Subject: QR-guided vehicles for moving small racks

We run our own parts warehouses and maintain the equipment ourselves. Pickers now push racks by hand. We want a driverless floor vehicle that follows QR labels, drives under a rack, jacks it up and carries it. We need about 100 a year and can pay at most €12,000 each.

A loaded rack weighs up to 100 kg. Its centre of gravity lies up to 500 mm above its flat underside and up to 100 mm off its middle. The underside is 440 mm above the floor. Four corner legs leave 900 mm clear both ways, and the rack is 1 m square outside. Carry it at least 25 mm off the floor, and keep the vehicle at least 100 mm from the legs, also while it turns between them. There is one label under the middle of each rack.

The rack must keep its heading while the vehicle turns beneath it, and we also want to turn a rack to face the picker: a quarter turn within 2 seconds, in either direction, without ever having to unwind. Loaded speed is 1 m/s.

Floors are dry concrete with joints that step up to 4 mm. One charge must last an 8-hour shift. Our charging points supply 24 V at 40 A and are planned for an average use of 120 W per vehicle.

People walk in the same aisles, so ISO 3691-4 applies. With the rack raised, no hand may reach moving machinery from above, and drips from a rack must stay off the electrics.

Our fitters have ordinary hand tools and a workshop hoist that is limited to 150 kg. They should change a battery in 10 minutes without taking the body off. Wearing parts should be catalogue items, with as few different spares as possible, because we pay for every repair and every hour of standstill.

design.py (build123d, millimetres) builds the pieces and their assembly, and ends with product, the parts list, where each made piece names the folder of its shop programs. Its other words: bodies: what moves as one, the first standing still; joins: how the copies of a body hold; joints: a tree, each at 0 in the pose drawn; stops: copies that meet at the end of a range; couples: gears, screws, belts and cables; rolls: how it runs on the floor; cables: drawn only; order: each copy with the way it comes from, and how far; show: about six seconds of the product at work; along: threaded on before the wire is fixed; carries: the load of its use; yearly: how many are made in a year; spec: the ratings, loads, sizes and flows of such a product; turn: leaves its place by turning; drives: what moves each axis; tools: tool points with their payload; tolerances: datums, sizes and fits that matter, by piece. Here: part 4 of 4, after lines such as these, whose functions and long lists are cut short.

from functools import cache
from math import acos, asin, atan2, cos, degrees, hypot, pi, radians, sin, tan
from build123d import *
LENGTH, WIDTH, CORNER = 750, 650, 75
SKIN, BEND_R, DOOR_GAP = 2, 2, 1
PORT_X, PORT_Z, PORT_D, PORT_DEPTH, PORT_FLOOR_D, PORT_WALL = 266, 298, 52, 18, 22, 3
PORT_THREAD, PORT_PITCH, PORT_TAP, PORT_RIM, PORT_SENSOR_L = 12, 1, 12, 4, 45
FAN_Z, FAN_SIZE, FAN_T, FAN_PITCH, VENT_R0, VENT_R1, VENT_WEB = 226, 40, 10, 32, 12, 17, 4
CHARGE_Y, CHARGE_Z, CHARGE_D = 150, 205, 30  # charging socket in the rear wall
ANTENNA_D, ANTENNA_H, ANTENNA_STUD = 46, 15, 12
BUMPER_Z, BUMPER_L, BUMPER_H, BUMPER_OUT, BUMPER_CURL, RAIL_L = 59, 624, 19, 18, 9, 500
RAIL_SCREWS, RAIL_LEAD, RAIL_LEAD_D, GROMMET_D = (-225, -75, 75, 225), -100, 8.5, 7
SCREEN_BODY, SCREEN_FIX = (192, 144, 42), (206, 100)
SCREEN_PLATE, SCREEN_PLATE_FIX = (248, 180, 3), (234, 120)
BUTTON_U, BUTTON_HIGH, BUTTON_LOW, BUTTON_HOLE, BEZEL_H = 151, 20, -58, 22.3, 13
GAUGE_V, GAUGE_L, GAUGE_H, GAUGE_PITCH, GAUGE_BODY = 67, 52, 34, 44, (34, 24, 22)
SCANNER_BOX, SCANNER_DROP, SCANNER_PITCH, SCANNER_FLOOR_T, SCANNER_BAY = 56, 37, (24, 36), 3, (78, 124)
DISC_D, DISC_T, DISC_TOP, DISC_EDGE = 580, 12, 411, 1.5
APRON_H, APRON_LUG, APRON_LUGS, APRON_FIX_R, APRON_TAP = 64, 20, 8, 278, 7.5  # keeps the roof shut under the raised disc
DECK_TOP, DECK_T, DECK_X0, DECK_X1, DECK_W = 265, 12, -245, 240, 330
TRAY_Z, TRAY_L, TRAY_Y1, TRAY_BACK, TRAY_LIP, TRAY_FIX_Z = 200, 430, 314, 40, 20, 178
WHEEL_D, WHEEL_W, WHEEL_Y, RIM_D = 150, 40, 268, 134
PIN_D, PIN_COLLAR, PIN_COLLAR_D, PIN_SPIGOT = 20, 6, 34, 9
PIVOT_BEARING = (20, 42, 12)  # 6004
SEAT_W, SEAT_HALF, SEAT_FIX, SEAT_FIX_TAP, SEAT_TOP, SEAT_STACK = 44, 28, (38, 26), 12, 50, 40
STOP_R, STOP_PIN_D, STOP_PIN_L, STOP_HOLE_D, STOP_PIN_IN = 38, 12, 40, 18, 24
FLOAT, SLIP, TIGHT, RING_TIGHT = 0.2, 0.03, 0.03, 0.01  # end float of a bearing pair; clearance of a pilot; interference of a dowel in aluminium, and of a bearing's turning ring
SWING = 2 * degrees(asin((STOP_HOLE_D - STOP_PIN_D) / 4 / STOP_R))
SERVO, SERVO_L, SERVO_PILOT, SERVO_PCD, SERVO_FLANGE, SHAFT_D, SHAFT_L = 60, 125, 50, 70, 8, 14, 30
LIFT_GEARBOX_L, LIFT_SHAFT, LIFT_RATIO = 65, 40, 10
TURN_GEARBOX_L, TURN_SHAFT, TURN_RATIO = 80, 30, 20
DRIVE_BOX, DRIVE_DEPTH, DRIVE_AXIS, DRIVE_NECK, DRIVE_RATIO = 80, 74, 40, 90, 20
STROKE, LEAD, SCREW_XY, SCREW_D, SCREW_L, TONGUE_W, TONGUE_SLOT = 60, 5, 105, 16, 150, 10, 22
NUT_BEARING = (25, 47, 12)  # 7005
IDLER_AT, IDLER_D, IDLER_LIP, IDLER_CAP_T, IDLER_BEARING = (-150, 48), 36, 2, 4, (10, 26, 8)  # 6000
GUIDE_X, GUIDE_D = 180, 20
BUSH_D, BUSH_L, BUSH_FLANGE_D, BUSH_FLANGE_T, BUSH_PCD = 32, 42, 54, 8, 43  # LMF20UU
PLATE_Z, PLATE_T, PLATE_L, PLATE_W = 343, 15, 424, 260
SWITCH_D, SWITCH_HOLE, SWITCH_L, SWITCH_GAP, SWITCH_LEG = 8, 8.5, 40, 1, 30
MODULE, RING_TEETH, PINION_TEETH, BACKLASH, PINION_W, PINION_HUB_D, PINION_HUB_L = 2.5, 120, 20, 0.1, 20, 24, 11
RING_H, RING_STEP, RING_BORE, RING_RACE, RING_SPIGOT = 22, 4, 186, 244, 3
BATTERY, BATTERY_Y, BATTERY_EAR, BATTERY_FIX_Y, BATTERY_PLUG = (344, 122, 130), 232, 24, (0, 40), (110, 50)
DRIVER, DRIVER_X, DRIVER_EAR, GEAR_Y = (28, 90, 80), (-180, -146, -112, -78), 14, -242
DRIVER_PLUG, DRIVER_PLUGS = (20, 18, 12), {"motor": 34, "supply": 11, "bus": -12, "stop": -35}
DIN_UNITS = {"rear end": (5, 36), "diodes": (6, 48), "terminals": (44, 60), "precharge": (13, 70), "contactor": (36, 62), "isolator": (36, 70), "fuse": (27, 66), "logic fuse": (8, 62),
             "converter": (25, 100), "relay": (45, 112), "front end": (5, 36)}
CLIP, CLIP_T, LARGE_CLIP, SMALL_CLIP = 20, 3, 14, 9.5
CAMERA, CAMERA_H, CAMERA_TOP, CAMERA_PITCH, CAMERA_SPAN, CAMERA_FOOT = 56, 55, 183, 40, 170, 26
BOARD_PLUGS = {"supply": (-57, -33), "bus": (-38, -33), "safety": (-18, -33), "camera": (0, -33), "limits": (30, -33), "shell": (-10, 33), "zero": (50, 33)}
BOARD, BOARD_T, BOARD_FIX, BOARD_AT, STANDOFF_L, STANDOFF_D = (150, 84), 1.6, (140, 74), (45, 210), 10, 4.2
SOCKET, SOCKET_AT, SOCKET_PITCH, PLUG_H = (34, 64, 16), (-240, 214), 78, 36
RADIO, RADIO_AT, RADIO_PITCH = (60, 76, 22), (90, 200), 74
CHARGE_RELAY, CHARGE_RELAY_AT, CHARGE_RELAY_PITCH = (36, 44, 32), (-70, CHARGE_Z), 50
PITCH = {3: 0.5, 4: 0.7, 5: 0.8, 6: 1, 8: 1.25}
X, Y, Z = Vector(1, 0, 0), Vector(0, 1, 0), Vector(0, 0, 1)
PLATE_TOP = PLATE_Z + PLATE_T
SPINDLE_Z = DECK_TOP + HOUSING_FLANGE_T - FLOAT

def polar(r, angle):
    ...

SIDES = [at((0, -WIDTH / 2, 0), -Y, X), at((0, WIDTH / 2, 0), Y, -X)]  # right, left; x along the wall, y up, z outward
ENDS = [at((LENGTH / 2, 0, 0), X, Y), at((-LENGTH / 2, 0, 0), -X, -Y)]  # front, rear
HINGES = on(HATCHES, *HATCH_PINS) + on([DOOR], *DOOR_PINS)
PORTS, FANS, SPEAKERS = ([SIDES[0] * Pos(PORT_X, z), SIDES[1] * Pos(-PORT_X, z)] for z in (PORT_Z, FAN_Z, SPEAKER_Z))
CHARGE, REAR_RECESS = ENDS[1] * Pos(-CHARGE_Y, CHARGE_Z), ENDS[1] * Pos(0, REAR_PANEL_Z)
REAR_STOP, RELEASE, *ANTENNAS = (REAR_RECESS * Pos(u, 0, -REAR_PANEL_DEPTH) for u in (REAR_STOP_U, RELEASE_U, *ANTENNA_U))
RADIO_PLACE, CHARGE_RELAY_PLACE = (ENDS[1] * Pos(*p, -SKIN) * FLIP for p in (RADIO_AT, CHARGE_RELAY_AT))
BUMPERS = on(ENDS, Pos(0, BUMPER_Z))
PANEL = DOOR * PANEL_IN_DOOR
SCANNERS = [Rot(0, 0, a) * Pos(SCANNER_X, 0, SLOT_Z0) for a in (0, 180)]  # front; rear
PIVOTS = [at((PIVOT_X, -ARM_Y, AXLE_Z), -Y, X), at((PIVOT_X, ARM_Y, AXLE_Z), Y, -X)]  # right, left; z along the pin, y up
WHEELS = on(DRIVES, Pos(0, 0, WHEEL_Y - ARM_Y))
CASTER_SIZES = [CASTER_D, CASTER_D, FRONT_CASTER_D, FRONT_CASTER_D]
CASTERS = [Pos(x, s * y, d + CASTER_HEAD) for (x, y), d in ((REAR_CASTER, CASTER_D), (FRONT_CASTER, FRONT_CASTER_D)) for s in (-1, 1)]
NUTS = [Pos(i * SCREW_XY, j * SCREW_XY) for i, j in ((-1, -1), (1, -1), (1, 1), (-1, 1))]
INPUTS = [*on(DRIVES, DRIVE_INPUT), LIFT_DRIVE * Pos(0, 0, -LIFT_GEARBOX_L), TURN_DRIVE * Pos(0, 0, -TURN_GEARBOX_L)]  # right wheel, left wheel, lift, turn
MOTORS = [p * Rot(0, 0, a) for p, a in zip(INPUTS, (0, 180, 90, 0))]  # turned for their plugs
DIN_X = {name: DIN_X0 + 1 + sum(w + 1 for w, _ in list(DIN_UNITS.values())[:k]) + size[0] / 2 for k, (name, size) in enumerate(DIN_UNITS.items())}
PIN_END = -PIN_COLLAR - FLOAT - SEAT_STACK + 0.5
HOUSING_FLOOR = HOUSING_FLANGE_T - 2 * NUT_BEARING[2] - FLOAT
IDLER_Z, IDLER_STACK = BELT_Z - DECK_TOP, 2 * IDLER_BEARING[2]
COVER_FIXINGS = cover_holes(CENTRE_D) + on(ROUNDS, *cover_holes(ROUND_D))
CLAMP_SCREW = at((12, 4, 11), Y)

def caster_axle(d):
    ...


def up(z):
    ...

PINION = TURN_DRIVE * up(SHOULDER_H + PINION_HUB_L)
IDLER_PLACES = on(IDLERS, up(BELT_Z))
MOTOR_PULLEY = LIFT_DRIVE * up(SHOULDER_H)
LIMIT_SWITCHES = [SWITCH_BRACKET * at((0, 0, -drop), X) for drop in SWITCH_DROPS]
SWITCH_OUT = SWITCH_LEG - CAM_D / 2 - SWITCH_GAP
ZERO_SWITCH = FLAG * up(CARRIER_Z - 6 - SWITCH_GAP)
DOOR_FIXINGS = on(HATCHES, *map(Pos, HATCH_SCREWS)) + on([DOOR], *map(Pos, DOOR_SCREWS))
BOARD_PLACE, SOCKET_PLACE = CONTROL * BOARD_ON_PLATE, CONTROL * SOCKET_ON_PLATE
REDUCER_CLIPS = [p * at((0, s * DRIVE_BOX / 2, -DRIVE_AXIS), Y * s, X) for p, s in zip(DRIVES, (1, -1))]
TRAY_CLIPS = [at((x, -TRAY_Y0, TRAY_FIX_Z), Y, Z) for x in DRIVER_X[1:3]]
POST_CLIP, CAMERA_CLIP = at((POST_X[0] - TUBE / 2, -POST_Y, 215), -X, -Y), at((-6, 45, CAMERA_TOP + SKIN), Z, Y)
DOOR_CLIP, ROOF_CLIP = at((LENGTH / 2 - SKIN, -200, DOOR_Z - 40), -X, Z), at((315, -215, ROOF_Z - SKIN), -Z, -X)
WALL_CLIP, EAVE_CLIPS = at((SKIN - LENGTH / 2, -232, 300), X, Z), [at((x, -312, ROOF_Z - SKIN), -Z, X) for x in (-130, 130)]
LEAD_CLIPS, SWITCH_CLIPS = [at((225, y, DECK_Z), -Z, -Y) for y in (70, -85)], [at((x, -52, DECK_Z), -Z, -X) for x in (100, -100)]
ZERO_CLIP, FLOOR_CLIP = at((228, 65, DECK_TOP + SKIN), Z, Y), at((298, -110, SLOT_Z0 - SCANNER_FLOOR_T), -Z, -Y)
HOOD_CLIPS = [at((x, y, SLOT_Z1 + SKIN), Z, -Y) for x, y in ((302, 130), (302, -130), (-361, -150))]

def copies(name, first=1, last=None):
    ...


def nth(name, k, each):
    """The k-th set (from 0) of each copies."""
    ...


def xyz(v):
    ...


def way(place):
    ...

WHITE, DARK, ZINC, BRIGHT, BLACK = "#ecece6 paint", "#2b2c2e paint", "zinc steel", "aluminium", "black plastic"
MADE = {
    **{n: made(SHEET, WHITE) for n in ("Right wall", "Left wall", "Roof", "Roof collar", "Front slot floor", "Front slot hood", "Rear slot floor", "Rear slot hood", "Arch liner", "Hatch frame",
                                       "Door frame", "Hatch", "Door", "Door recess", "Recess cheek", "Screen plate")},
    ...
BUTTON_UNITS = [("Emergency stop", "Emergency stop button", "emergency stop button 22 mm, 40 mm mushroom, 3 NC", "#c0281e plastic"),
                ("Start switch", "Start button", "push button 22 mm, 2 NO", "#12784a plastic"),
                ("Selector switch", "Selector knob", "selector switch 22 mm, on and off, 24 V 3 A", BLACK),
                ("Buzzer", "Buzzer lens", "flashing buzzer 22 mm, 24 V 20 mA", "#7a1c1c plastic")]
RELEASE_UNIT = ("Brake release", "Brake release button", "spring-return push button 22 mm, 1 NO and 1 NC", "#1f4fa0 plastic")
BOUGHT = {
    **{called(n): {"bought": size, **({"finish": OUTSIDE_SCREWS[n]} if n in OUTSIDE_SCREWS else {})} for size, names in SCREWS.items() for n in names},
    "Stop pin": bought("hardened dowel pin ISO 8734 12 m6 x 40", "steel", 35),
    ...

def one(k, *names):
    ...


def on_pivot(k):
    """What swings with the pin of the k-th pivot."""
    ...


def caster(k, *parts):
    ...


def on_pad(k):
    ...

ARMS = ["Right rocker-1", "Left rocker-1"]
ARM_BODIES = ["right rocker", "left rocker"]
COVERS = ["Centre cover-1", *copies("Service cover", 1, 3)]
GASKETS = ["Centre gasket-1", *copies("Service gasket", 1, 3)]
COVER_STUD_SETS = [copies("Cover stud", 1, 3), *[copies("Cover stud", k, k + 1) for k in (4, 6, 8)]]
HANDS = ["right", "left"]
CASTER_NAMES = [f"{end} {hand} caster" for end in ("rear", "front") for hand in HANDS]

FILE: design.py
BODIES = {
    "frame": ["Base plate-1"],
    **{ARM_BODIES[k]: [ARMS[k], *on_pivot(k), *on_pad(k), *one(k, "Wheel reducer", "Servo motor", "Large cable clip"), *nth("Wheel reducer screw", k, 4), *nth("Servo screw", k, 4)] for k in (0, 1)},
    **{f"{HANDS[k]} wheel": one(k, "Wheel rim", "Tread", "Hub plate", "Wheel reducer output") + nth("Wheel screw", k, 6) for k in (0, 1)},
    **{f"{HANDS[k]} wheel rotor": one(k, "Servo rotor", "Clamp screw", "Wheel reducer input") for k in (0, 1)},
    **{f"{name} swivel": caster(k, "fork") for k, name in enumerate(CASTER_NAMES)},
    **{f"{name} wheel": caster(k, "wheel") for k, name in enumerate(CASTER_NAMES)},
    "lift": ["Lift plate-1", *copies("Ball screw", 1, 4), *copies("Guide shaft", 1, 4), *copies("End washer", 5, 12), *copies("Stop washer", 1, 3), *copies("End screw", 5, 11), *copies("Guide screw", 1, 4), "Switch cam-1", *copies("Cam screw"),
             "Slewing ring inner-1", *copies("Ring screw", 1, 8), "Turn reducer-1", *nth("Reducer screw", 1, 4), "Servo motor-4", *nth("Servo screw", 3, 4), "Proximity switch-3", *copies("Switch nut", 5, 6)],
    **{f"nut {k + 1}": one(k, "Nut spindle", "Nut pulley", "Ball nut", "Lock nut") + nth("Nut bearing inner", k, 2) + nth("Ball nut screw", k, 4) for k in range(4)},
    "motor pulley": ["Motor pulley-1", *copies("Set screw"), "Lift reducer output-1"],
    "lift rotor": ["Servo rotor-3", "Clamp screw-3", "Lift reducer input-1"],
    **{f"idler {k + 1}": one(k, "Idler roller") + nth("Idler bearing outer", k, 2) for k in (0, 1)},
    "turn": ["Slewing ring gear-1", "Disc carrier-1", *copies("Carrier screw", 1, 8), *copies("Flag screw"), "Disc-1", *copies("Disc screw", 1, 4), *COVERS, *GASKETS,
             *copies("Cover stud", 1, len(COVER_FIXINGS)), *copies("Cover nut", 1, len(COVER_FIXINGS)), "Disc apron-1", *copies("Apron lug", 1, APRON_LUGS), *copies("Apron screw", 1, APRON_LUGS)],
    "pinion": ["Pinion-1", "Turn reducer output-1", "Pinion washer-1", *copies("Pinion screw")],
    "turn rotor": ["Servo rotor-4", "Clamp screw-4", "Turn reducer input-1"],
    **{f"{HANDS[k]} hatch": one(k, "Hatch") + nth("Hinge leaf", k, 2) + nth("Leaf screw", k, 4) for k in (0, 1)},
    "door": ["Door-1", "Door recess-1", *copies("Recess cheek", 1, 2), *copies("Hinge leaf", 5, 7), *copies("Leaf screw", 9, 14), "Screen plate-1", *copies("Screen plate screw", 1, 4), "Touchscreen-1",
             "Touchscreen glass-1", *copies("Screen screw", 1, 4), "Battery gauge-1", *copies("Gauge screw", 1, 2), *copies("Legend plate", 1, 4), *copies("Button nut", 1, 4),
             *copies("Clinch nut M3", 9, 14), "Large cable clip-7", *[f"{name}-1" for unit in BUTTON_UNITS for name in unit[:2]]],
    **{f"door screw {k + 1}": one(k, "Door screw") for k in range(len(DOOR_FIXINGS))},
}


def hinge(name, parent, place, axis=None, **more):
    return {"name": name, "type": "hinge", "on": parent, "moves": name, "at": xyz(place), "axis": [round(c, 6) + 0.0 for c in (axis or way(place))], **more}


UNSCREW = 360 * 6 / PITCH[3]
SWING_RANGE = [-round(SWING, 2), round(SWING, 2)]
JOINTS = [
    *[hinge(name, "frame", p, range=SWING_RANGE, holds_by="load") for name, p in zip(ARM_BODIES, PIVOTS)],
    *[hinge(f"{HANDS[k]} wheel", ARM_BODIES[k], WHEELS[k] * up(WHEEL_W / 2), Y) for k in (0, 1)],
    *[hinge(f"{HANDS[k]} wheel rotor", ARM_BODIES[k], MOTORS[k]) for k in (0, 1)],
    *[hinge(f"{name} swivel", ARM_BODIES[k] if k < 2 else "frame", CASTERS[k] * up(-12)) for k, name in enumerate(CASTER_NAMES)],
    *[hinge(f"{name} wheel", f"{name} swivel", CASTERS[k] * caster_axle(CASTER_SIZES[k]), Y) for k, name in enumerate(CASTER_NAMES)],
    {"name": "lift", "type": "slide", "on": "frame", "moves": "lift", "at": [0, 0, PLATE_Z], "axis": [0, 0, 1], "range": [0, STROKE]},
    *[hinge(f"nut {k + 1}", "frame", p * up(SPINDLE_Z)) for k, p in enumerate(NUTS)],
    hinge("motor pulley", "frame", MOTOR_PULLEY),
    hinge("lift rotor", "frame", MOTORS[2]),
    *[hinge(f"idler {k + 1}", "frame", p) for k, p in enumerate(IDLER_PLACES)],
    hinge("turn", "lift", up(PLATE_TOP + RING_H / 2)),
    hinge("pinion", "lift", PINION),
    hinge("turn rotor", "lift", MOTORS[3]),
    *[{**hinge(f"door screw {k + 1}", "frame", p), "type": "screw", "pitch": PITCH[3], "range": [0, UNSCREW], "comes_out": True} for k, p in enumerate(DOOR_FIXINGS)],
    # The hatches end hanging against the wall, the door with its selector's knob on it
    *[hinge(name, "frame", p, Plane(p).x_dir, range=[0, swing], holds_by="hand", after={f"door screw {6 * k + n + 1}": UNSCREW for n in range(6)})
      for k, (name, p, swing) in enumerate((("right hatch", HINGES[0], 177), ("left hatch", HINGES[2], 177), ("door", HINGES[5], 174)))],
]
COUPLES = [
    *[{"follows": f"{HANDS[k]} wheel rotor", "drive": f"{HANDS[k]} wheel", "ratio": DRIVE_RATIO * (1 - 2 * k), "between": one(k, "Wheel reducer input", "Wheel reducer output"), "unit": True} for k in (0, 1)],
    *[{"follows": f"nut {k + 1}", "drive": "lift", "ratio": -360 / LEAD, "between": one(k, "Ball nut", "Ball screw"), "unit": True} for k in range(4)],
    {"follows": "motor pulley", "drive": "nut 1", "between": ["Motor pulley-1", "Nut pulley-1"], "belt": "Lift belt-1"},
    *[{"follows": f"idler {k + 1}", "drive": f"nut {n}", "between": [f"Idler roller-{k + 1}", f"Nut pulley-{n}"], "belt": "Lift belt-1", "crossed": True} for k, n in enumerate((4, 1))],
    {"follows": "lift rotor", "drive": "motor pulley", "ratio": LIFT_RATIO, "between": ["Lift reducer input-1", "Lift reducer output-1"], "unit": True},
    {"follows": "pinion", "drive": "turn", "ratio": -RING_TEETH / PINION_TEETH, "between": ["Pinion-1", "Slewing ring gear-1"]},
    {"follows": "turn rotor", "drive": "pinion", "ratio": TURN_RATIO, "between": ["Turn reducer input-1", "Turn reducer output-1"], "unit": True},
]
REDUCER_INPUTS = ["Wheel reducer input-1", "Wheel reducer input-2", "Lift reducer input-1", "Turn reducer input-1"]
WALLS = ["Right wall-1", "Left wall-1"]
WALL_NUTS = [copies("Clinch nut M3", 1, 2) + copies("Clinch nut M3", 7, 8), copies("Clinch nut M3", 3, 6)]
STUDS = [copies("Wall stud", 1, 2), copies("Wall stud", 3, 4)]
SWITCHGEAR = [f"{name}-1" for name in ("Main fuse", "Isolator", "Contactor", "Precharge relay", "Diode terminal", "Terminal block", "Logic fuse", "Converter", "Safety relay")] + copies("End bracket", 1, 2)
JOINS = [
    # MIG fillets on frame and arms
    *[[c, "Base plate-1", "weld"] for c in copies("Post", 1, 4) + copies("Frame tube", 1, 4)],
    *[[f"Frame tube-{t}", f"Post-{p}", "weld"] for t, p in ((1, 1), (1, 2), (2, 3), (2, 4), (4, 2), (4, 4))],
    *[["Frame tube-3", c, "weld"] for c in copies("Frame tube", 1, 2)],
    *[[f"Deck rail-{k // 2 + 1}", f"Post-{k + 1}", "weld"] for k in range(4)],
    *[[c, other, "weld"] for k, c in enumerate(copies("Caster bracket", 1, 2)) for other in ("Base plate-1", "Frame tube-4", f"Caster pad-{k + 1}")],
    *[[f"Rear caster pad-{k + 1}", arm, "weld"] for k, arm in enumerate(ARMS)],
    # TIG on the shell, ground flush outside; stitches on the frames and liners
    [*WALLS, "weld"],
    *[[c, wall, "weld"] for k, wall in enumerate(WALLS) for c in ["Roof-1", "Front slot floor-1", "Front slot hood-1", "Rear slot floor-1", "Rear slot wall-1", "Rear slot hood-1", "Door frame-1", "Rear recess-1",
                                                                  *one(k, "Arch liner", "Port cup", "Hatch frame"), *one(1 - k, "Rear cheek"), *nth("Shell lug", k, 2)]],
    ["Roof collar-1", "Roof-1", "weld"],
    ["Front slot hood-1", "Front slot floor-1", "weld"],
    *[["Rear slot wall-1", f"Rear slot {part}-1", "weld"] for part in ("floor", "hood")],
    *[[c, "Rear recess-1", "weld"] for c in copies("Rear cheek", 1, 2)],
    ["Door recess-1", "Door-1", "weld"],
    *[[c, "Disc apron-1", "weld"] for c in copies("Apron lug", 1, APRON_LUGS)],
    *[[c, other, "weld"] for c in copies("Recess cheek", 1, 2) for other in ("Door-1", "Door recess-1")],
    *[[*one(k, "Stop pin", "Pivot seat"), "press"] for k in (0, 1)],
    *[[c, f"Pivot seat-{k + 1}", "press"] for k in (0, 1) for c in nth("Dowel", k, 2)],
    *[[f"Dowel-{k + 5}", f"Deck rail-{k + 1}", "press"] for k in (0, 1)],
    # The ring of each bearing that turns is pressed; the one that stands slides on, and is shut in or clamped
    *[[c, f"Pivot pin-{k + 1}", "press"] for k in (0, 1) for c in nth("Pivot bearing inner", k, 2)],
    *[[c, f"Nut spindle-{k + 1}", "press"] for k in range(4) for c in nth("Nut bearing inner", k, 2)],
    *[[c, f"Idler roller-{k + 1}", "press"] for k in (0, 1) for c in nth("Idler bearing outer", k, 2)],
    *[[c, f"Servo rotor-{k + 1}", "clamp"] for k, c in enumerate(REDUCER_INPUTS)],
    *[[*one(k, "Tread", "Wheel rim"), "overmould"] for k in (0, 1)],
    *[[c, "Control plate-1", "press"] for c in copies("Standoff", 1, 4) + copies("Clinch nut M4", 11, 12)],
    *[[c, sheet, "press"] for sheet, nuts in (("Driver tray-1", copies("Clinch nut M4", 1, 10) + copies("Tray stud", 1, 2)), ("Battery tray-1", copies("Clinch nut M6", 1, 4) + copies("Tray stud", 3, 4)),
                                              ("Door recess-1", copies("Clinch nut M3", 9, 14)), *zip(WALLS, WALL_NUTS), *zip(WALLS, STUDS), *zip(COVERS, COVER_STUD_SETS)) for c in nuts],
    *[[*one(k, "Rivet nut", "Post"), "crimp"] for k in range(4)],  # the bulge that setting raises inside the tube isn't drawn
    *[[*one(k, "Grommet"), wall, "snap"] for k, wall in enumerate(WALLS)],
    *[[c, "DIN rail-1", "snap"] for c in SWITCHGEAR],
    *[[*one(k, "Contact edge", "Bumper rail"), "snap"] for k in (0, 1)],
    *[[*one(k, "Speaker"), wall, "glue"] for k, wall in enumerate(WALLS)],
    ["Roof seal-1", "Roof collar-1", "glue"],
    *[[c, cover, "glue"] for c, cover in zip(GASKETS, COVERS)],
    *[[*one(k, "Large cable clip"), base, "glue"] for k, base in enumerate([*copies("Wheel reducer", 1, 2), *2 * ["Driver tray-1"], "Post-1", "Camera bracket-1", "Door-1", *3 * ["Roof-1"], WALLS[0]])],
    *[[*one(k, "Small cable clip"), base, "glue"] for k, base in enumerate([*4 * ["Deck-1"], "Control plate-1", *2 * ["Front slot hood-1"], "Rear slot hood-1", "Front slot floor-1"])],
]


def put(names, come=None, travel=60):
    step = {"put": [names] if isinstance(names, str) else list(names)}
    return step if come is None else {**step, "from": [round(c, 6) + 0.0 for c in come], "travel": travel}


def inside(names, inward):
    """Brought up through the open bottom of the shell, then out against its wall."""
    return {"put": names, "path": [xyz(inward * 130), [-40, 0, 0], [0, 0, -400]]}


def group(name, *steps):
    return {"group": name, "steps": list(steps)}


def bearing(name, k):
    return one(k, f"{name} outer", f"{name} inner")


def servo_steps(k):
    back = -way(MOTORS[k])
    return [put(one(k, "Servo motor", "Servo rotor"), back), put(nth("Servo screw", k, 4), back, 140), put(one(k, "Clamp screw"), way(INPUTS[k] * CLAMP_SCREW), 50)]


def end_steps(first, last, come):
    return [put(copies("End washer", first, last), come, 30), put(copies("End screw", first, last), come, 30)]


def seat_group(k):
    out = way(PIVOTS[k])
    return group(f"seat {k + 1}", put(one(k, "Pivot seat")), put(bearing("Pivot bearing", 2 * k), out), put(one(k, "Outer spacer"), out), put(one(k, "Inner spacer"), out),
                 put(bearing("Pivot bearing", 2 * k + 1), out), put(one(k, "Seat cover"), out), put(nth("Seat cover screw", k, 4), out), put(one(k, "Stop pin"), out), put(nth("Dowel", k, 2), -Z))


def caster_steps(k):
    return [put(caster(k, "plate", "fork", "wheel"), -Z, 140), put(nth("Caster screw", k, 4), -Z, 140)]


def arm_group(k):
    out = way(PIVOTS[k])
    return group(f"arm {k + 1}", put(ARMS[k]), put(one(k, "Rear caster pad"), -Z), *caster_steps(k),
                 put(one(k, "Pivot pin"), -out), *end_steps(k + 1, k + 1, out), put(f"@seat {k + 1}", -out, 80), *end_steps(k + 3, k + 3, -out),
                 put(one(k, "Wheel reducer", "Wheel reducer input", "Wheel reducer output"), -out), put(nth("Wheel reducer screw", k, 4), out), *servo_steps(k),
                 put(f"@wheel {k + 1}", out), put(one(k, "Hub plate"), out), put(nth("Wheel screw", k, 6), out), put(one(k, "Large cable clip"), way(REDUCER_CLIPS[k])))


def hinge_steps(first, last, inward):
    return [*[inside(one(k, "Hinge", "Hinge leaf"), inward) for k in range(first - 1, last)], put(copies("Hinge screw", 2 * first - 1, 2 * last), -inward, 20)]


def side_steps(k):
    out = way(SIDES[k])
    return [inside(one(k, "Side sensor"), -out), inside(one(k, "Thin nut"), -out), inside(one(k, "Fan"), -out), put(nth("Fan screw", k, 4), out), inside(one(k, "Speaker"), -out), *hinge_steps(2 * k + 1, 2 * k + 2, -out),
            put(one(k, "Hatch"), out), put(nth("Leaf screw", k, 4), out), put(nth("Door screw", k, 6), out)]


FACE = way(PANEL)
ORDER = [
    put("Base plate-1"), put(copies("Post", 1, 4), Z), *[put(c, Z, 220) for c in copies("Frame tube", 1, 4)], put(copies("Deck rail", 1, 2), Z),
    put(copies("Caster bracket", 1, 2), Z, 140), put(copies("Caster pad", 1, 2), -Z, 140), *caster_steps(2), *caster_steps(3),
    put(copies("Rivet nut", 1, 2), -Y), put(copies("Rivet nut", 3, 4), Y), put(copies("Dowel", 5, 6), Z), put("Large cable clip-5", -X),
    group("camera", put("Camera bracket-1"), put("Code camera-1", -Z, 150), put(copies("Camera screw", 1, 4), Z), put("Large cable clip-6", Z)),
    put("@camera", Z, 220), put(copies("Foot screw", 9, 12), Z, 220),
    *[seat_group(k) for k in (0, 1)],
    *[group(f"wheel {k + 1}", put(one(k, "Wheel rim")), {"put": one(k, "Tread"), "in_place": "poured"}) for k in (0, 1)],
    arm_group(0), arm_group(1),
    put("@arm 1", Z, 260), put("@arm 2", Z, 260), put(copies("Seat screw", 1, 8), -Z, 25),
    put(copies("Wheel guard", 1, 2), Z, 160), put(copies("Foot screw", 1, 8), Z, 160),

    group("lift gearmotor", put("Motor plate-1"), put(one(0, "Lift reducer", "Lift reducer input", "Lift reducer output"), -Z), put(nth("Reducer screw", 0, 4), Z), *servo_steps(2),
          put("Motor pulley-1", Z), put(copies("Set screw"), Y, 20)),
    *[group(f"idler {k + 1}", put(one(k, "Idler roller")), put(bearing("Idler bearing", 2 * k + 1), -Z), put(bearing("Idler bearing", 2 * k), -Z), put(one(k, "Idler post"), -Z)) for k in (0, 1)],
    group("lift plate", put("Lift plate-1"), put(one(0, "Turn reducer", "Turn reducer input", "Turn reducer output"), -Z), put(nth("Reducer screw", 1, 4), Z), *servo_steps(3), put("Pinion-1", Z),
          put("Pinion washer-1", Z, 30), put(copies("Pinion screw"), Z, 30), put("Proximity switch-3", Z), put("Switch nut-5", Z), put("Switch nut-6", -Z)),
    group("limit switches", put("Switch bracket-1"), put(copies("Proximity switch", 1, 2), -X), put(["Switch nut-1", "Switch nut-3"], X), put(["Switch nut-2", "Switch nut-4"], -X)),
    group("carrier", put("Disc carrier-1"), put(copies("Flag screw"), -Z)),
    group("lift unit", put("Deck-1"), put(copies("Small cable clip", 1, 4), -Z), put(copies("Nut housing", 1, 4), Z), *[put(bearing("Nut bearing", k), Z) for k in range(8)], put(copies("Bearing retainer", 1, 4), Z),
          put(copies("Housing screw", 1, 16), Z), put(copies("Nut spindle", 1, 4), Z), put(copies("Lock nut", 1, 4), -Z), put(copies("Nut pulley", 1, 4), Z),
          *[put(one(k, "Ball nut", "Ball screw"), Z, 170) for k in range(4)], put(copies("Ball nut screw", 1, 16), Z, 90),
          put(copies("Ball bushing", 1, 4), Z), put(copies("Bushing screw", 1, 16), Z), put(copies("Lift stop", 1, 2), Z), put(copies("Lift stop screw", 1, 2), -Z), put(copies("Buffer", 1, 2), Z),
          put("@lift gearmotor", -X, 100), put("Jack bar-1", -X), put(copies("Jack bar screw", 1, 2), -X), put("@idler 1", Z), put("@idler 2", Z), put(copies("Idler cap", 1, 2), Z), put(copies("Idler screw", 1, 2), Z, 80),
          # The belt is endless, and is laid over the pulleys once the four screws stand level with their tongues along x
          {"put": ["Lift belt-1"], "in_place": "threaded"}, put("Jack screw-1", -X), put(copies("Washer", 1, 4), Z), put(copies("Tension screw", 1, 4), Z),
          # The shafts go up through their bushings against the plate, and are tightened where they stand
          put("@lift plate", Z, 240), put(copies("Guide shaft", 1, 4), -Z, 190), put(copies("End washer", 9, 12), Z, 30), put(copies("Guide screw", 1, 4), Z, 30), *end_steps(5, 8, Z),
          put(copies("Stop washer", 1, 3), -Z, 30), put(copies("End screw", 9, 11), -Z, 30), put("Switch cam-1", -Z), put(copies("Cam screw"), -Z),
          put("@limit switches", -X), put(copies("Bracket screw", 1, 2), -Z, 110),
          put(["Slewing ring inner-1", "Slewing ring gear-1"], Z), put(copies("Ring screw", 1, 8), Z), put("@carrier", Z), put(copies("Carrier screw", 1, 8), Z)),
    put("@lift unit", Z, 220), put(copies("Deck screw", 1, 8), Z, 160),

    group("driver tray", put("Driver tray-1"), put(copies("Clinch nut M4", 1, 10), -Z), put(copies("Tray stud", 1, 2), Z), put(copies("Tray pillar", 1, 2), -Z), put(copies("Large cable clip", 3, 4), Y)),
    group("battery tray", put("Battery tray-1"), put(copies("Clinch nut M6", 1, 4), -Z), put(copies("Tray stud", 3, 4), Z), put(copies("Tray pillar", 3, 4), -Z)),
    *[{"put": [tray], "path": [[0, 0, TRAY_BACK], [0, s * 200, 0]]} for tray, s in (("@driver tray", -1), ("@battery tray", 1))], put(copies("Pillar screw", 1, 4), -Z, 25),
    put(copies("Tray screw", 1, 2), -Y, 20), put(copies("Tray screw", 3, 4), Y, 20),
    put(copies("Servo driver", 1, 4), Z, 200), put(copies("Driver screw", 1, 8), Z, 140), put("DIN rail-1", Z), put(copies("DIN rail screw", 1, 2), Z), put(SWITCHGEAR, Z, 130),
    group("controller", put("Control plate-1"), put(copies("Standoff", 1, 4) + copies("Clinch nut M4", 11, 12), -X), put("Small cable clip-5", Z),
          put("Controller board-1", X), put(copies("Board screw", 1, 4), X), put("Shell socket-1", X), put(copies("Socket screw", 1, 2), X)),
    put("@controller", X), put(copies("Bracket screw", 3, 5), Z, 140),
    {"put": ["Cable guard-1"], "path": [[0, 0, 50], [0, -8, 0], [0, 0, 110]]}, put(copies("Cable guard screw", 1, 2), -Y, 20),
    put("Battery-1", Y, 170), put(copies("Battery screw", 1, 4), Z, 160),

    *[group(f"scanner {k + 1}", put(one(k, "Scanner bracket")), put(one(k, "Laser scanner"), Z), put(nth("Scanner screw", k, 4), -Z)) for k in (0, 1)],
    group("screen", put("Screen plate-1"), put(["Touchscreen-1", "Touchscreen glass-1"], FACE), put(copies("Screen screw", 1, 4), -FACE)),
    group("recess", put("Door recess-1"), put(copies("Clinch nut M3", 9, 14), -FACE)),
    group("door", put("Door-1"), put("@recess", -X), put(copies("Recess cheek", 1, 2), -X), put("Large cable clip-7", -X), put("@screen", FACE, 80), put(copies("Screen plate screw", 1, 4), FACE),
          put("Battery gauge-1", FACE), put(copies("Gauge screw", 1, 2), FACE), put(copies("Legend plate", 1, 4), FACE),
          *[put(one(0, body, cap), FACE, 80) for body, cap, _, _ in BUTTON_UNITS], put(copies("Button nut", 1, 4), -FACE)),
    group("roof", put("Roof-1"), put("Roof collar-1", -Z)),
    *[group(f"wall {k + 1}", put(WALLS[k]), put(WALL_NUTS[k][:2], -X, 20), put(WALL_NUTS[k][2:], X, 20), put(STUDS[k], -X, 20)) for k in (0, 1)],
    group("shell", put("@wall 1"), put("@wall 2", Y), put(copies("Shell lug", 1, 4), -Z), put(copies("Arch liner", 1, 2), -Z, 160), put("Front slot floor-1", Z, 340), put("Front slot hood-1", Z, 340),
          *[{"put": [f"Rear slot {part}-1"], "path": [[20, 0, 0], [0, 0, 340]]} for part in ("floor", "wall", "hood")], put("Rear recess-1", X), put(copies("Rear cheek", 1, 2), X),
          put("Door frame-1", -X), put("Hatch frame-1", Y), put("Hatch frame-2", -Y), put("Port cup-1", Y), put("Port cup-2", -Y),
          put("@roof", Z), put("Roof seal-1", Z), put("Grommet-1", -X, 20), put("Grommet-2", X, 20),
          {"put": ["Large cable clip-8"], "path": [[0, 0, -40], [-100, 0, 0], [0, 0, -400]]}, {"put": copies("Large cable clip", 9, 10), "path": [[0, 0, -4], [0, 15, 0], [0, 0, -400]]}, inside(["Large cable clip-11"], X),
          inside(copies("Small cable clip", 6, 7), -X / 2), inside(["Small cable clip-8"], X), put("Small cable clip-9", -Z),
          put("@scanner 1", -Z, 100), put("@scanner 2", -Z, 100), put(copies("Scanner bracket screw", 1, 8), -Z), put("Charging socket-1", -X), put("Socket nut-1", X),
          put(one(0, *RELEASE_UNIT[:2]), -X, 80), put(one(1, *BUTTON_UNITS[0][:2]), -X, 80), put(copies("Button nut", 5, 6), X), put(copies("Antenna", 1, 2), -X), put(copies("Thin nut", 3, 4), X, 30),
          inside(["Wi-Fi module-1"], X), inside(["Charge relay-1"], X), put(copies("Stud nut", 1, 4), X, 30),
          *[s for k in (0, 1) for s in (put(one(k, "Bumper rail"), way(ENDS[k])), put(nth("Rail screw", k, 4), way(ENDS[k])), put(one(k, "Contact edge"), way(ENDS[k])))],
          *side_steps(0), *side_steps(1), *hinge_steps(5, 7, -X)),
    put("@shell", Z, 400), put(copies("Washer", 5, 8), -Z, 25), put(copies("Shell screw", 1, 4), -Z, 25), {"put": ["Shell plug-1"], "path": [[15, 0, 0], [0, 80, 0], [120, 0, 0]]},
    put("@door", X, 110), put(copies("Leaf screw", 9, 14), X), put(copies("Door screw", 13, 18), X),
    group("apron", put("Disc apron-1"), put(copies("Apron lug", 1, APRON_LUGS), Z)),
    *[group(f"cover {k + 1}", put(cover), put(COVER_STUD_SETS[k], Z, 25), put(GASKETS[k], -Z)) for k, cover in enumerate(COVERS)],
    group("disc", put("Disc-1"), *[put(f"@cover {k + 1}", Z) for k in range(len(COVERS))], put(copies("Cover nut", 1, len(COVER_FIXINGS)), -Z), put("@apron", -Z), put(copies("Apron screw", 1, APRON_LUGS), -Z)),
    put("@disc", Z, 90), put(copies("Disc screw", 1, 4), Z),
]


def lay(d, finish, *way_points):
    """A cable along straight runs, its corners bent to 3.4 diameters. A point is on the frame, or (body, point)."""
    marks = [(w[0], Vector(w[1])) if isinstance(w, tuple) and isinstance(w[0], str) else ("frame", Vector(w)) for w in way_points]
    runs = [(b - a).normalized() for (_, a), (_, b) in zip(marks, marks[1:])]
    through = [(*marks[0], runs[0])]
    for (body, corner), before, after in zip(marks[1:], runs, runs[1:]):
        back = 3.4 * d * tan(radians(before.get_angle(after)) / 2)
        if (corner - before * back - through[-1][1]).dot(before) > 1:
            through.append((body, corner - before * back, before))
        through.append((body, corner + after * back, after))
    if (marks[-1][1] - through[-1][1]).dot(runs[-1]) < 1:
        through.pop()
    return {"d": d, "finish": finish, "through": [[body, xyz(p), xyz(v)] for body, p, v in [*through, (*marks[-1], runs[-1])]]}


def spot(place, x=0, y=0, z=0):
    return (place * Pos(x, y, z)).position


def terminal(unit, side, dx, z, dy=0):
    """A screw terminal on a rail unit's inboard (1) or outboard (-1) shoulder, and the point above it at that height."""
    x, y = DIN_X[unit] + dx, GEAR_Y + 33 * side + dy
    return [(x, y, TRAY_Z + DIN_UNITS[unit][1] - (18 if side else 0)), (x, y, z)]


def plug(name, du=0, out=26):
    """A socket on the controller board, and a point in front of it."""
    u, v = BOARD_PLUGS[name]
    return [spot(BOARD_PLACE, u + du, v, STANDOFF_L - SKIN + BOARD_T + z) for z in (0, out)]


def driver_top(k, name, dy, z):
    """A plug on the k-th driver, and the point above it at that height."""
    x, y = DRIVER_X[k], GEAR_Y + DRIVER_PLUGS[name] + dy
    return [(x, y, TRAY_Z + DRIVER[2] + DRIVER_PLUG[2]), (x, y, z)]


def to_motor_plug(k, lead, z):
    """From that height between deck and driver, up and into the back of the k-th driver's motor plug."""
    x, y, top = DRIVER_X[k] + 7 * lead - 3, -DECK_W / 2 - 9, TRAY_Z + DRIVER[2] + DRIVER_PLUG[2] / 2
    return [(x, y, z), (x, y, top), (x, GEAR_Y + DRIVER_PLUGS["motor"] + DRIVER_PLUG[1] / 2, top)]


def from_door(u, v, depth, out=18):
    return [("door", spot(PANEL, u, v, -depth - z)) for z in (0, out)]


def held(clip, along=0, across=0, above=0, d=LARGE_CLIP):
    """A point on a line through a clip's eye."""
    return spot(clip, along, across, CLIP_T + 0.5 + d / 2 + above)


def shell_plug(end, y, x, reach):
    """A lead's place in the top (1) or bottom (-1) of the shell's plug, or of its socket where x is small, and a point that far outside."""
    return [spot(SOCKET_PLACE, y, end * (SOCKET[1] / 2 + z), x) for z in (0, reach)]


def over_hinge(k):
    """The k-th lead of the door's harness: clipped to door and roof, with a bow between that pays out as the door opens, and down into the shell's plug."""
    a, b = polar(4.8 * bool(k), 360 * k / 7)
    low, high, end = held(DOOR_CLIP, -48 + b, a, b), held(ROOF_CLIP, -38 + b, a, b), shell_plug(1, 8 + a, 26 + b, 50)
    return [("door", low - X * 70), ("door", low), ("door", held(DOOR_CLIP, 16, a, b)), (335 - b, -205 + a, 310), high, Vector(end[0].X, high.Y, high.Z), end]


def under_eave(k, below=28):
    """The k-th lead of the rear harness: up the wall, forward under the roof's right edge, and down into the shell's plug."""
    a, b = polar(4.6 * bool(k), 360 * k / 5)
    low, eave, end = held(WALL_CLIP, -below, a, b), held(EAVE_CLIPS[0], 0, -b, a), shell_plug(1, b - 8, 42 - a, 0)
    return [low, (low.X, low.Y, eave.Z), (b - 280, eave.Y, eave.Z), (215 - b, eave.Y, eave.Z), [end[0], Vector(end[0].X, end[0].Y, eave.Z)]]


def along_hood(k, *clips):
    """The k-th of three leads through the clips on a slot's ceiling."""
    return [held(clip, x, *polar(2.5, 120 * k - 30), SMALL_CLIP) for clip, x in zip(clips, (-25, 25))]


def link(d, finish, start, *rest):
    """From one pair of points (terminal, lead-out) through any others to another pair."""
    return lay(d, finish, *start, *rest[:-1], *rest[-1][::-1])


RED, BLUE, GREY, ORANGE, YELLOW = "#c0281e plastic", "#1f4fa0 plastic", "grey plastic", "#d9731a plastic", "#e0b81c plastic"
MOTOR_LEADS = ((7, ORANGE), (5.5, BLACK))  # 1.5 mm2 phases with the brake pair; encoder
SOCKET_Y, SOCKET_Z = SERVO / 2 + 6, 33 - SERVO_L
CABLES = []
# Servos
for n, (d, finish) in enumerate(MOTOR_LEADS):
    for k, s in enumerate((-1, 1)):
        rocker = [*[spot(MOTORS[k], s * (8 - 16 * n), SOCKET_Y, SOCKET_Z + z) for z in (0, 30)], *[held(REDUCER_CLIPS[k], x, s * (7 * n - 3)) for x in (60, -16)]]
        x, y, _ = held(TRAY_CLIPS[k], across=7 * n - 3)
        CABLES.append(lay(d, finish, *[(ARM_BODIES[k], p) for p in rocker], (x, rocker[-1].Y, 140 + 8 * n), (x, y, 140 + 8 * n), (x, y, TRAY_Z + 6), *to_motor_plug(1 + k, n, 234)))
    start, (x, _, z) = spot(MOTORS[2], 8 - 16 * n, SOCKET_Y, SOCKET_Z), held(POST_CLIP, across=3 - 7 * n)
    CABLES.append(lay(d, finish, start, (start.X, start.Y, z), (start.X, -52, z), (x, -105, z), (x, -186, z), *to_motor_plug(0, n, 252 - 4 * n)))
    start, (x, _, z), y = spot(MOTORS[3], 16 * n - 8, SOCKET_Y + 6, SOCKET_Z - 13), held(CAMERA_CLIP, across=3 - 7 * n), 82 - 9 * n
    rise = to_motor_plug(3, n, 212)
    CABLES.append(lay(d, finish, ("lift", start), ("lift", (start.X, y, start.Z)), (60, y, z), (x, y, z), (x, -40 - 8 * n, z), (rise[0][0], -125 - 8 * n, 212), *rise))
# Battery, charging socket, and a pair of its own to each driver
for n, finish in enumerate((RED, BLACK)):
    end, y, z = BATTERY_PLUG[0] + 24, BATTERY_Y + BATTERY[1] / 2 + 8, TRAY_Z + BATTERY_PLUG[1] + 4.5 - 9 * n
    x, _, under_deck = held(LEAD_CLIPS[0], across=2.3 - 4.6 * n, d=SMALL_CLIP)
    first = terminal("fuse", 1, 0, 288) if n == 0 else terminal("isolator", 1, 9, 288)
    inlet = [spot(CHARGE_RELAY_PLACE, 0, -12, CHARGE_RELAY[2] + z) for z in (0, 40)] if n == 0 else [spot(CHARGE, -6, 0, -depth) for depth in (32, 80)]
    CABLES += [
        link(4.5, finish, [(end, y, z), (x, y, z)], (x, 180, under_deck), (x, -110, under_deck), (x, -174, 246 - 8 * n), (first[0][0], -174, 246 - 8 * n), (first[0][0], -174, first[1][2]), first),
        link(4.5, finish, [(-end, y, z), (-240, y, z)], inlet),
        *[link(3.8, finish, terminal("terminals", 1, 15 - 10 * k, z, 8 * n - 4), driver_top(k, "supply", 8 * n - 4, z)) for k in range(4) for z in [321 - 5 * k]],
    ]
CABLES += [
    link(4.5, RED, [spot(CHARGE_RELAY_PLACE, 0, 0, CHARGE_RELAY[2] + z) for z in (0, 20)], [spot(CHARGE, 6, 0, -depth) for depth in (32, 54)]),
    link(3, GREY, [spot(CHARGE_RELAY_PLACE, 0, 12, CHARGE_RELAY[2] + z) for z in (0, 14)], [spot(CHARGE, 0, -8, -depth) for depth in (32, 48)]),
    # Along the rail
    link(4.5, RED, terminal("fuse", -1, 0, 272, 5), terminal("isolator", -1, -9, 272, 5)),
    link(4.5, RED, terminal("isolator", 1, -9, 272, -6), terminal("contactor", 1, -4, 272, -6)),
    link(4.5, RED, terminal("contactor", -1, 9, 280, 5), terminal("terminals", -1, 10, 280, 5)),
    link(4.5, BLACK, terminal("isolator", -1, 9, 286, -6), terminal("terminals", -1, -10, 286, -6)),
    link(2.5, RED, terminal("contactor", 1, 4, 264, 4), terminal("precharge", 1, 0, 264, 4)),
    link(2.5, RED, terminal("precharge", -1, 0, 264), terminal("terminals", -1, 0, 264)),
    link(3, GREY, terminal("precharge", 0, 0, 284), terminal("contactor", 0, 0, 284)),
    link(2.5, RED, terminal("isolator", 1, -9, 264, 6), terminal("logic fuse", 1, 0, 264, 6)),
    link(2.5, BLACK, terminal("isolator", -1, 14, 294), terminal("converter", -1, -6, 294)),
    link(4, GREY, terminal("converter", -1, 4, 309, 6), terminal("relay", -1, -2, 309, 6)),
    link(4, GREY, terminal("relay", -1, -16, 310), terminal("contactor", -1, -10, 310)),
    link(4.5, YELLOW, terminal("relay", -1, 8, 316, -6), driver_top(3, "stop", -4, 316)),
    *[link(4.5, finish, driver_top(k + 1, name, 4, 308), driver_top(k, name, -4, 308)) for name, finish in (("stop", YELLOW), ("bus", BLUE)) for k in range(3)],
    *[link(2.5, GREY, terminal("diodes", 1, 0, z, dy), driver_top(k, "motor", dy + 1, z)) for k, dy, z in ((1, 5, 301), (2, 0, 301))],
    # Board
    *[link(d, finish, plug(name, out=out), (spot(BOARD_PLACE).X + STANDOFF_L + out, y, z), (206, y, z), (206, y, top), *ends) for d, finish, name, out, y, z, top, ends in (
        (4.5, GREY, "supply", 16, -188, 212, 300, [terminal("converter", 1, 6, 300, 6)]), (4.5, GREY, "safety", 26, -194, 218, 311, [terminal("relay", 1, -12, 311, 6)]),
        (4.5, BLUE, "bus", 21, -182, 224, 309, [(90, -182, 309), (30, -258, 309), driver_top(3, "bus", -4, 309)]))],
    link(4.5, GREY, plug("camera"), (280, -46, 202), (120, -46, 170), [(CAMERA / 2 + z, 0, CAMERA_TOP - 13) for z in (0, 24)]),
    *[link(3, BLACK, plug("limits", 8 * k - 4, 12 + 4 * k), (266 + 4 * k, -50 - 4 * k, 232), (205, -50 - 4 * k, 232),
           *[held(SWITCH_CLIPS[0], x, 2 - 4 * k, d=SMALL_CLIP) for x in (-30, 361 + 5 * k)], [spot(LIMIT_SWITCHES[k], z=SWITCH_OUT - SWITCH_L - z) for z in (0, 19 + 5 * k)]) for k in (0, 1)],
    link(3, BLACK, plug("zero", out=14), (268, 30, 275), *[held(ZERO_CLIP, x, d=SMALL_CLIP) for x in (-35, 90)], (205, 155, 316), [("lift", spot(ZERO_SWITCH, z=-SWITCH_L - z)) for z in (0, 43)]),
    # From the shell's socket to board and rail
    link(7, GREY, plug("shell"), (280, -130, 238), [spot(SOCKET_PLACE, SOCKET[0] / 2 + y, 24, 9) for y in (0, 35)]),
    link(7, YELLOW, shell_plug(1, 10, 9, 73), terminal("relay", 1, 12, 319, -5)),
    *[link(2.5, finish, shell_plug(1, y, 9, z - SOCKET_AT[1] - SOCKET[1] / 2), terminal(unit, side, dx, z, dy)) for finish, y, unit, side, dx, z, dy in (
        (RED, 2, "converter", 0, 0, 316, 2), (RED, -3, "logic fuse", 0, 0, 316, -3), (RED, -8, "diodes", 0, 0, 318, -8), (BLACK, -13, "isolator", 0, 12, 316, -13))],
    # The shell's own harness: door, rear wall, front, and both sides
    link(5, GREY, from_door(-40, -40, SCREEN_BODY[2] - SCREEN_PLATE[2], 20), *over_hinge(0)),
    link(3.5, GREY, from_door(-BUTTON_U, BUTTON_LOW, 41.5), *over_hinge(1)),
    *[link(d, finish, from_door(BUTTON_U + du, v, 41.5), ("door", (294, 110, 176 + 5 * k)), *over_hinge(2 + k)) for k, (d, finish, du, v) in enumerate((
        (3.5, GREY, -4, BUTTON_LOW), (4, GREY, 4, BUTTON_LOW), (4, YELLOW, 0, BUTTON_HIGH)))],
    *[link(2.5, RED, from_door(-BUTTON_U + du, BUTTON_HIGH, 41.5), *over_hinge(5 + k)) for k, du in enumerate((-4, 4))],
    link(3, GREY, from_door(-BUTTON_U, GAUGE_V, GAUGE_BODY[2], 36), *over_hinge(7)),
    *[link(d, finish, *start, *along_hood(k, HOOD_CLIPS[2], HOOD_CLIPS[2]), *under_eave(n, below)) for k, (n, below, d, finish, *start) in enumerate((
        (5, 160, 4, BLACK, [spot(BUMPERS[1], RAIL_LEAD, 0, z) for z in (3, -88)], (-287, -RAIL_LEAD, 146), (-345, -40, 141)),
        (0, 156, 4.5, GREY, [spot(SCANNERS[1], -SCANNER_BOX / 2 - z, 0, -22) for z in (0, 16)], (-287, 0, 146)),
        (4, 160, 3, GREY, [spot(CHARGE, 0, 8, -depth) for depth in (32, 46)], (-329, CHARGE_Y, 160), (-345, 0, 156))))],
    link(4, YELLOW, [spot(REAR_STOP, 4, 0, -depth) for depth in (42, 66)], (-340, -236, 232), *under_eave(1)),
    link(2.5, RED, *[[spot(p, u, 0, -depth) for depth in (42, 54)] for p, u in ((REAR_STOP, -4), (RELEASE, 4))]),
    link(3.5, RED, [spot(RELEASE, -4, 0, -depth) for depth in (42, 58)], (-300, -120, 232), (-345, -224, 222), *under_eave(2, 50)),
    link(4, GREY, [spot(RADIO_PLACE, RADIO[0] / 2 + x, 10, 12) for x in (0, 30)], *under_eave(3, 100)),
    *[link(3, BLACK, [spot(p, z=-ANTENNA_STUD - z) for z in (0, 16)], [spot(RADIO_PLACE, s * 15, -26, RADIO[2] + z) for z in (0, 14)]) for p, s in zip(ANTENNAS, (1, -1))],
    link(4.5, GREY, [spot(SCANNERS[0], -SCANNER_BOX / 2 - z, 0, -22) for z in (0, 19)], *[held(FLOOR_CLIP, x, d=SMALL_CLIP) for x in (-40, 50)], shell_plug(-1, 10, 30, 110)),
    link(4, BLACK, [spot(BUMPERS[0], RAIL_LEAD, 0, z) for z in (3, -65)], shell_plug(-1, 2, 30, 123)),

    lay(3, BLACK, *[spot(PORTS[0], z=1 - PORT_DEPTH - PORT_SENSOR_L - z) for z in (0, 13)], shell_plug(1, -10, 22, 0)[0]),
    *[link(3, BLACK, [spot(place[0], dx, 0, -SKIN - z) for z in (depth, out)], (PORT_X + dx, out + SKIN - WIDTH / 2, 146), shell_plug(-1, -10, 22 + dx, 36)) for place, depth, out, dx in ((FANS, FAN_T, 36, 10), (SPEAKERS, 20, 32, 0))],
    *[link(3, BLACK, [spot(place[1], z=-z) for z in (depth, 76 + 5 * k)], (298, 235 - 5 * k, 142 + 4 * k), *along_hood(k, *HOOD_CLIPS[:2]), shell_plug(-1, -8 + 8 * k, 46, 42 - 4 * k))
      for k, (place, depth) in enumerate(((SPEAKERS, SKIN + 20), (FANS, SKIN + FAN_T), (PORTS, PORT_DEPTH + PORT_SENSOR_L - 1)))],
]

FITS = {
    "Pivot pin": [(((PIN_D + RING_TIGHT) / 2, 0, PIN_END / 2), "js6")],
    "Deck": [((GUIDE_X + BUSH_D / 2, SCREW_XY, -DECK_T / 2), "H7")],
    "Pivot seat": [((PIVOT_BEARING[1] / 2, 0, -SEAT_STACK / 2), "H7"), (((STOP_PIN_D - TIGHT) / 2, STOP_R, -STOP_PIN_IN / 2), "H7")],
    "Nut spindle": [(((NUT_BEARING[0] + RING_TIGHT) / 2, 0, -NUT_BEARING[2]), "js6")],
    "Nut housing": [((NUT_BEARING[1] / 2, 0, HOUSING_FLOOR / 2), "H7")],
    "Idler post": [((IDLER_BEARING[0] / 2, 0, IDLER_Z + IDLER_BEARING[2]), "h6")],
    "Idler roller": [(((IDLER_BEARING[1] - RING_TIGHT) / 2, 0, IDLER_BEARING[2]), [-0.018, 0.003])],  # N7
}

product = {
    "name": "QR-navigated jacking AGV",
    "yearly": 100,
    "pieces": {**{name: {"folder": name.lower().replace(" ", "_"), **piece} for name, piece in MADE.items()}, **BOUGHT},
    "bodies": BODIES,
    "joins": JOINS,
    "joints": JOINTS,
    "stops": [*[{"joint": name, "at": end, "between": [ARMS[k], f"Stop pin-{k + 1}"]} for k, name in enumerate(ARM_BODIES) for end in SWING_RANGE],
              {"joint": "lift", "at": 0, "between": ["Lift plate-1", "Buffer-1"]}, {"joint": "lift", "at": STROKE, "between": ["Stop washer-1", "Ball bushing-1"]}],
    "couples": COUPLES,
    # The drivers' current limits set the peaks, and the lift's rating too: unlimited, its servo would overload the belt. All four hold by their brakes when the power is off.
    "drives": [*[{"joint": f"{HANDS[k]} wheel", "by": one(k, "Servo motor", "Servo rotor"), "rated": 11.5, "peak": 30, "speed": 800, "brake": True} for k in (0, 1)],
               {"joint": "lift", "by": one(2, "Servo motor", "Servo rotor"), "rated": 2500, "peak": 5000, "speed": 16, "brake": True},
               {"joint": "turn", "by": one(3, "Servo motor", "Servo rotor"), "rated": 60, "peak": 120, "speed": 90, "brake": True}],
    "tools": [{"on": "Disc-1", "at": [0, 0, DISC_TOP], "payload_kg": 100}],
    "rolls": {"along": [1, 0, 0], "wheels": [*[[f"{HANDS[k]} wheel", f"Tread-{k + 1}"] for k in (0, 1)], *[[f"{name} wheel", *caster(k, "wheel")] for k, name in enumerate(CASTER_NAMES)]]},
    "carries": [{"on": ["Disc-1"], "newtons": 1000}],
    # Rails
    # 24 V, 50 A: battery > main fuse > isolator > contactor > terminal block (6 mm2); from there each driver has its own 25 A fuse and pair (4 mm2). The precharge relay fills the drivers through 10 ohm, and closes the contactor 0.3 s later.
    # 24 V, 40 A: charging socket > charge relay > the battery's own fused plug. The charger's pilot contacts feed the relay's coil, so the socket is dead without a charger; they also tell the safety relay and the board, which then keep the drives off.
    # 24 V, 4 A: isolator > logic fuse > selector (on and off) > battery gauge and converter > safety relay and controller board (1 mm2); it stays on after a stop. The board makes 5 V, 1 A and 3.3 V, 0.3 A.
    # The gauge's return is the thin black lead from the shell's socket to the isolator's minus, on the battery's side of the converter.
    # Drivers, from the rear: lift, right wheel, left wheel, turn. Each has an orange cable (phases and brake) and a black one (encoder) to its servo. The blue cable carries CAN, which ends in the lift driver's terminator,
    # and 24 V, 0.5 A for the drivers' logic and encoders, which therefore keep counting through a stop; the yellow one carries quick stop and both STO channels, and back the wheel drivers' speed and direction.
    # Safety relay: both channels of the two stop buttons in series, both contact edges, both scanners' stop zones, the charger's pilot, the brake release, the contactor's mirror contact, the green button as reset,
    # and the four field lines, lift high and the wheels' speed and direction: it stops the vehicle if the board chooses a field set that these don't allow.
    # Field sets, from the board through the shell's cable to both scanners, by direction, speed and lift. The leading scanner stops at 0.9 m from its bumper at 1 m/s and at 0.2 m at 0.3 m/s; the trailing one is muted.
    # Docking at 0.1 m/s mutes both, and the edges guard. On the spot they watch to 560 from the lift axis, inside a 900 mm rack's legs; under a rack the zone is 750 wide, and with the lift high the legs' places are cut out of it.
    # A stop ramps the drives down at 1 m/s2, in 0.66 m from 1.05 m/s with 0.1 s of response; 1.2 s later STO and the contactor cut them and the brakes close.
    # A zone's stop ends 2 s after the zone is clear; every other one waits for the green button. With an edge pressed, holding that button backs the vehicle away at 0.1 m/s.
    # Brake release: logic fuse > third contact of each stop button > button in the rear recess, while it is held > diode terminal > both wheel brakes, so that the vehicle can be pushed; a flat battery needs the charger for it.
    # Board: its own gyro holds the heading between codes; camera, touchscreen and Wi-Fi module (two antennas) on RS-485; both scanners' warning zones, the side sensors, the pilot, lift low and high, turn zero,
    # the green button's second contact and the relay's state through optocouplers; buzzer, fans, speakers and the field lines on switched outputs. No two of its plugs are alike.
    # Service: battery by the left hatch; isolator, fuses and the drivers' plugs by the right one, under the cable guard; board and shell plug by the door, wheels through their arches, casters and scanners from below.
    # With the disc off, its covers are unscrewed, the camera's screws reached, the belt tensioned and the nuts greased; the belt is changed with slewing ring and lift plate off too;
    # the gearmotors, the cable guard and the drivers with disc and shell off: its plug, the charge plug, and four bolts that a spanner reaches from the side.
    # To hoist the vehicle, the lift goes up, the disc comes off and four M8 swivel eyes go into the carrier's threads.
    "cables": CABLES,
    "order": ORDER,
    "tolerances": {name: {"features": [{"at": xyz(p), "size": size} for p, size in seats]} for name, seats in FITS.items()},
    "show": [{"move": {"roll": 500}, "seconds": 1.5}, {"move": {"lift": STROKE}, "seconds": 1.5}, {"move": {"turn": 180}, "seconds": 2}, {"move": {"roll": 0}, "seconds": 1.5}, {"move": {"lift": 0}, "seconds": 1.5}],
    "spec": {"size": [LENGTH + 2 * BUMPER_OUT, WIDTH, DISC_TOP], "grams": 120000, "volts": 24, "watts": 120, "run_hours": 8},
}
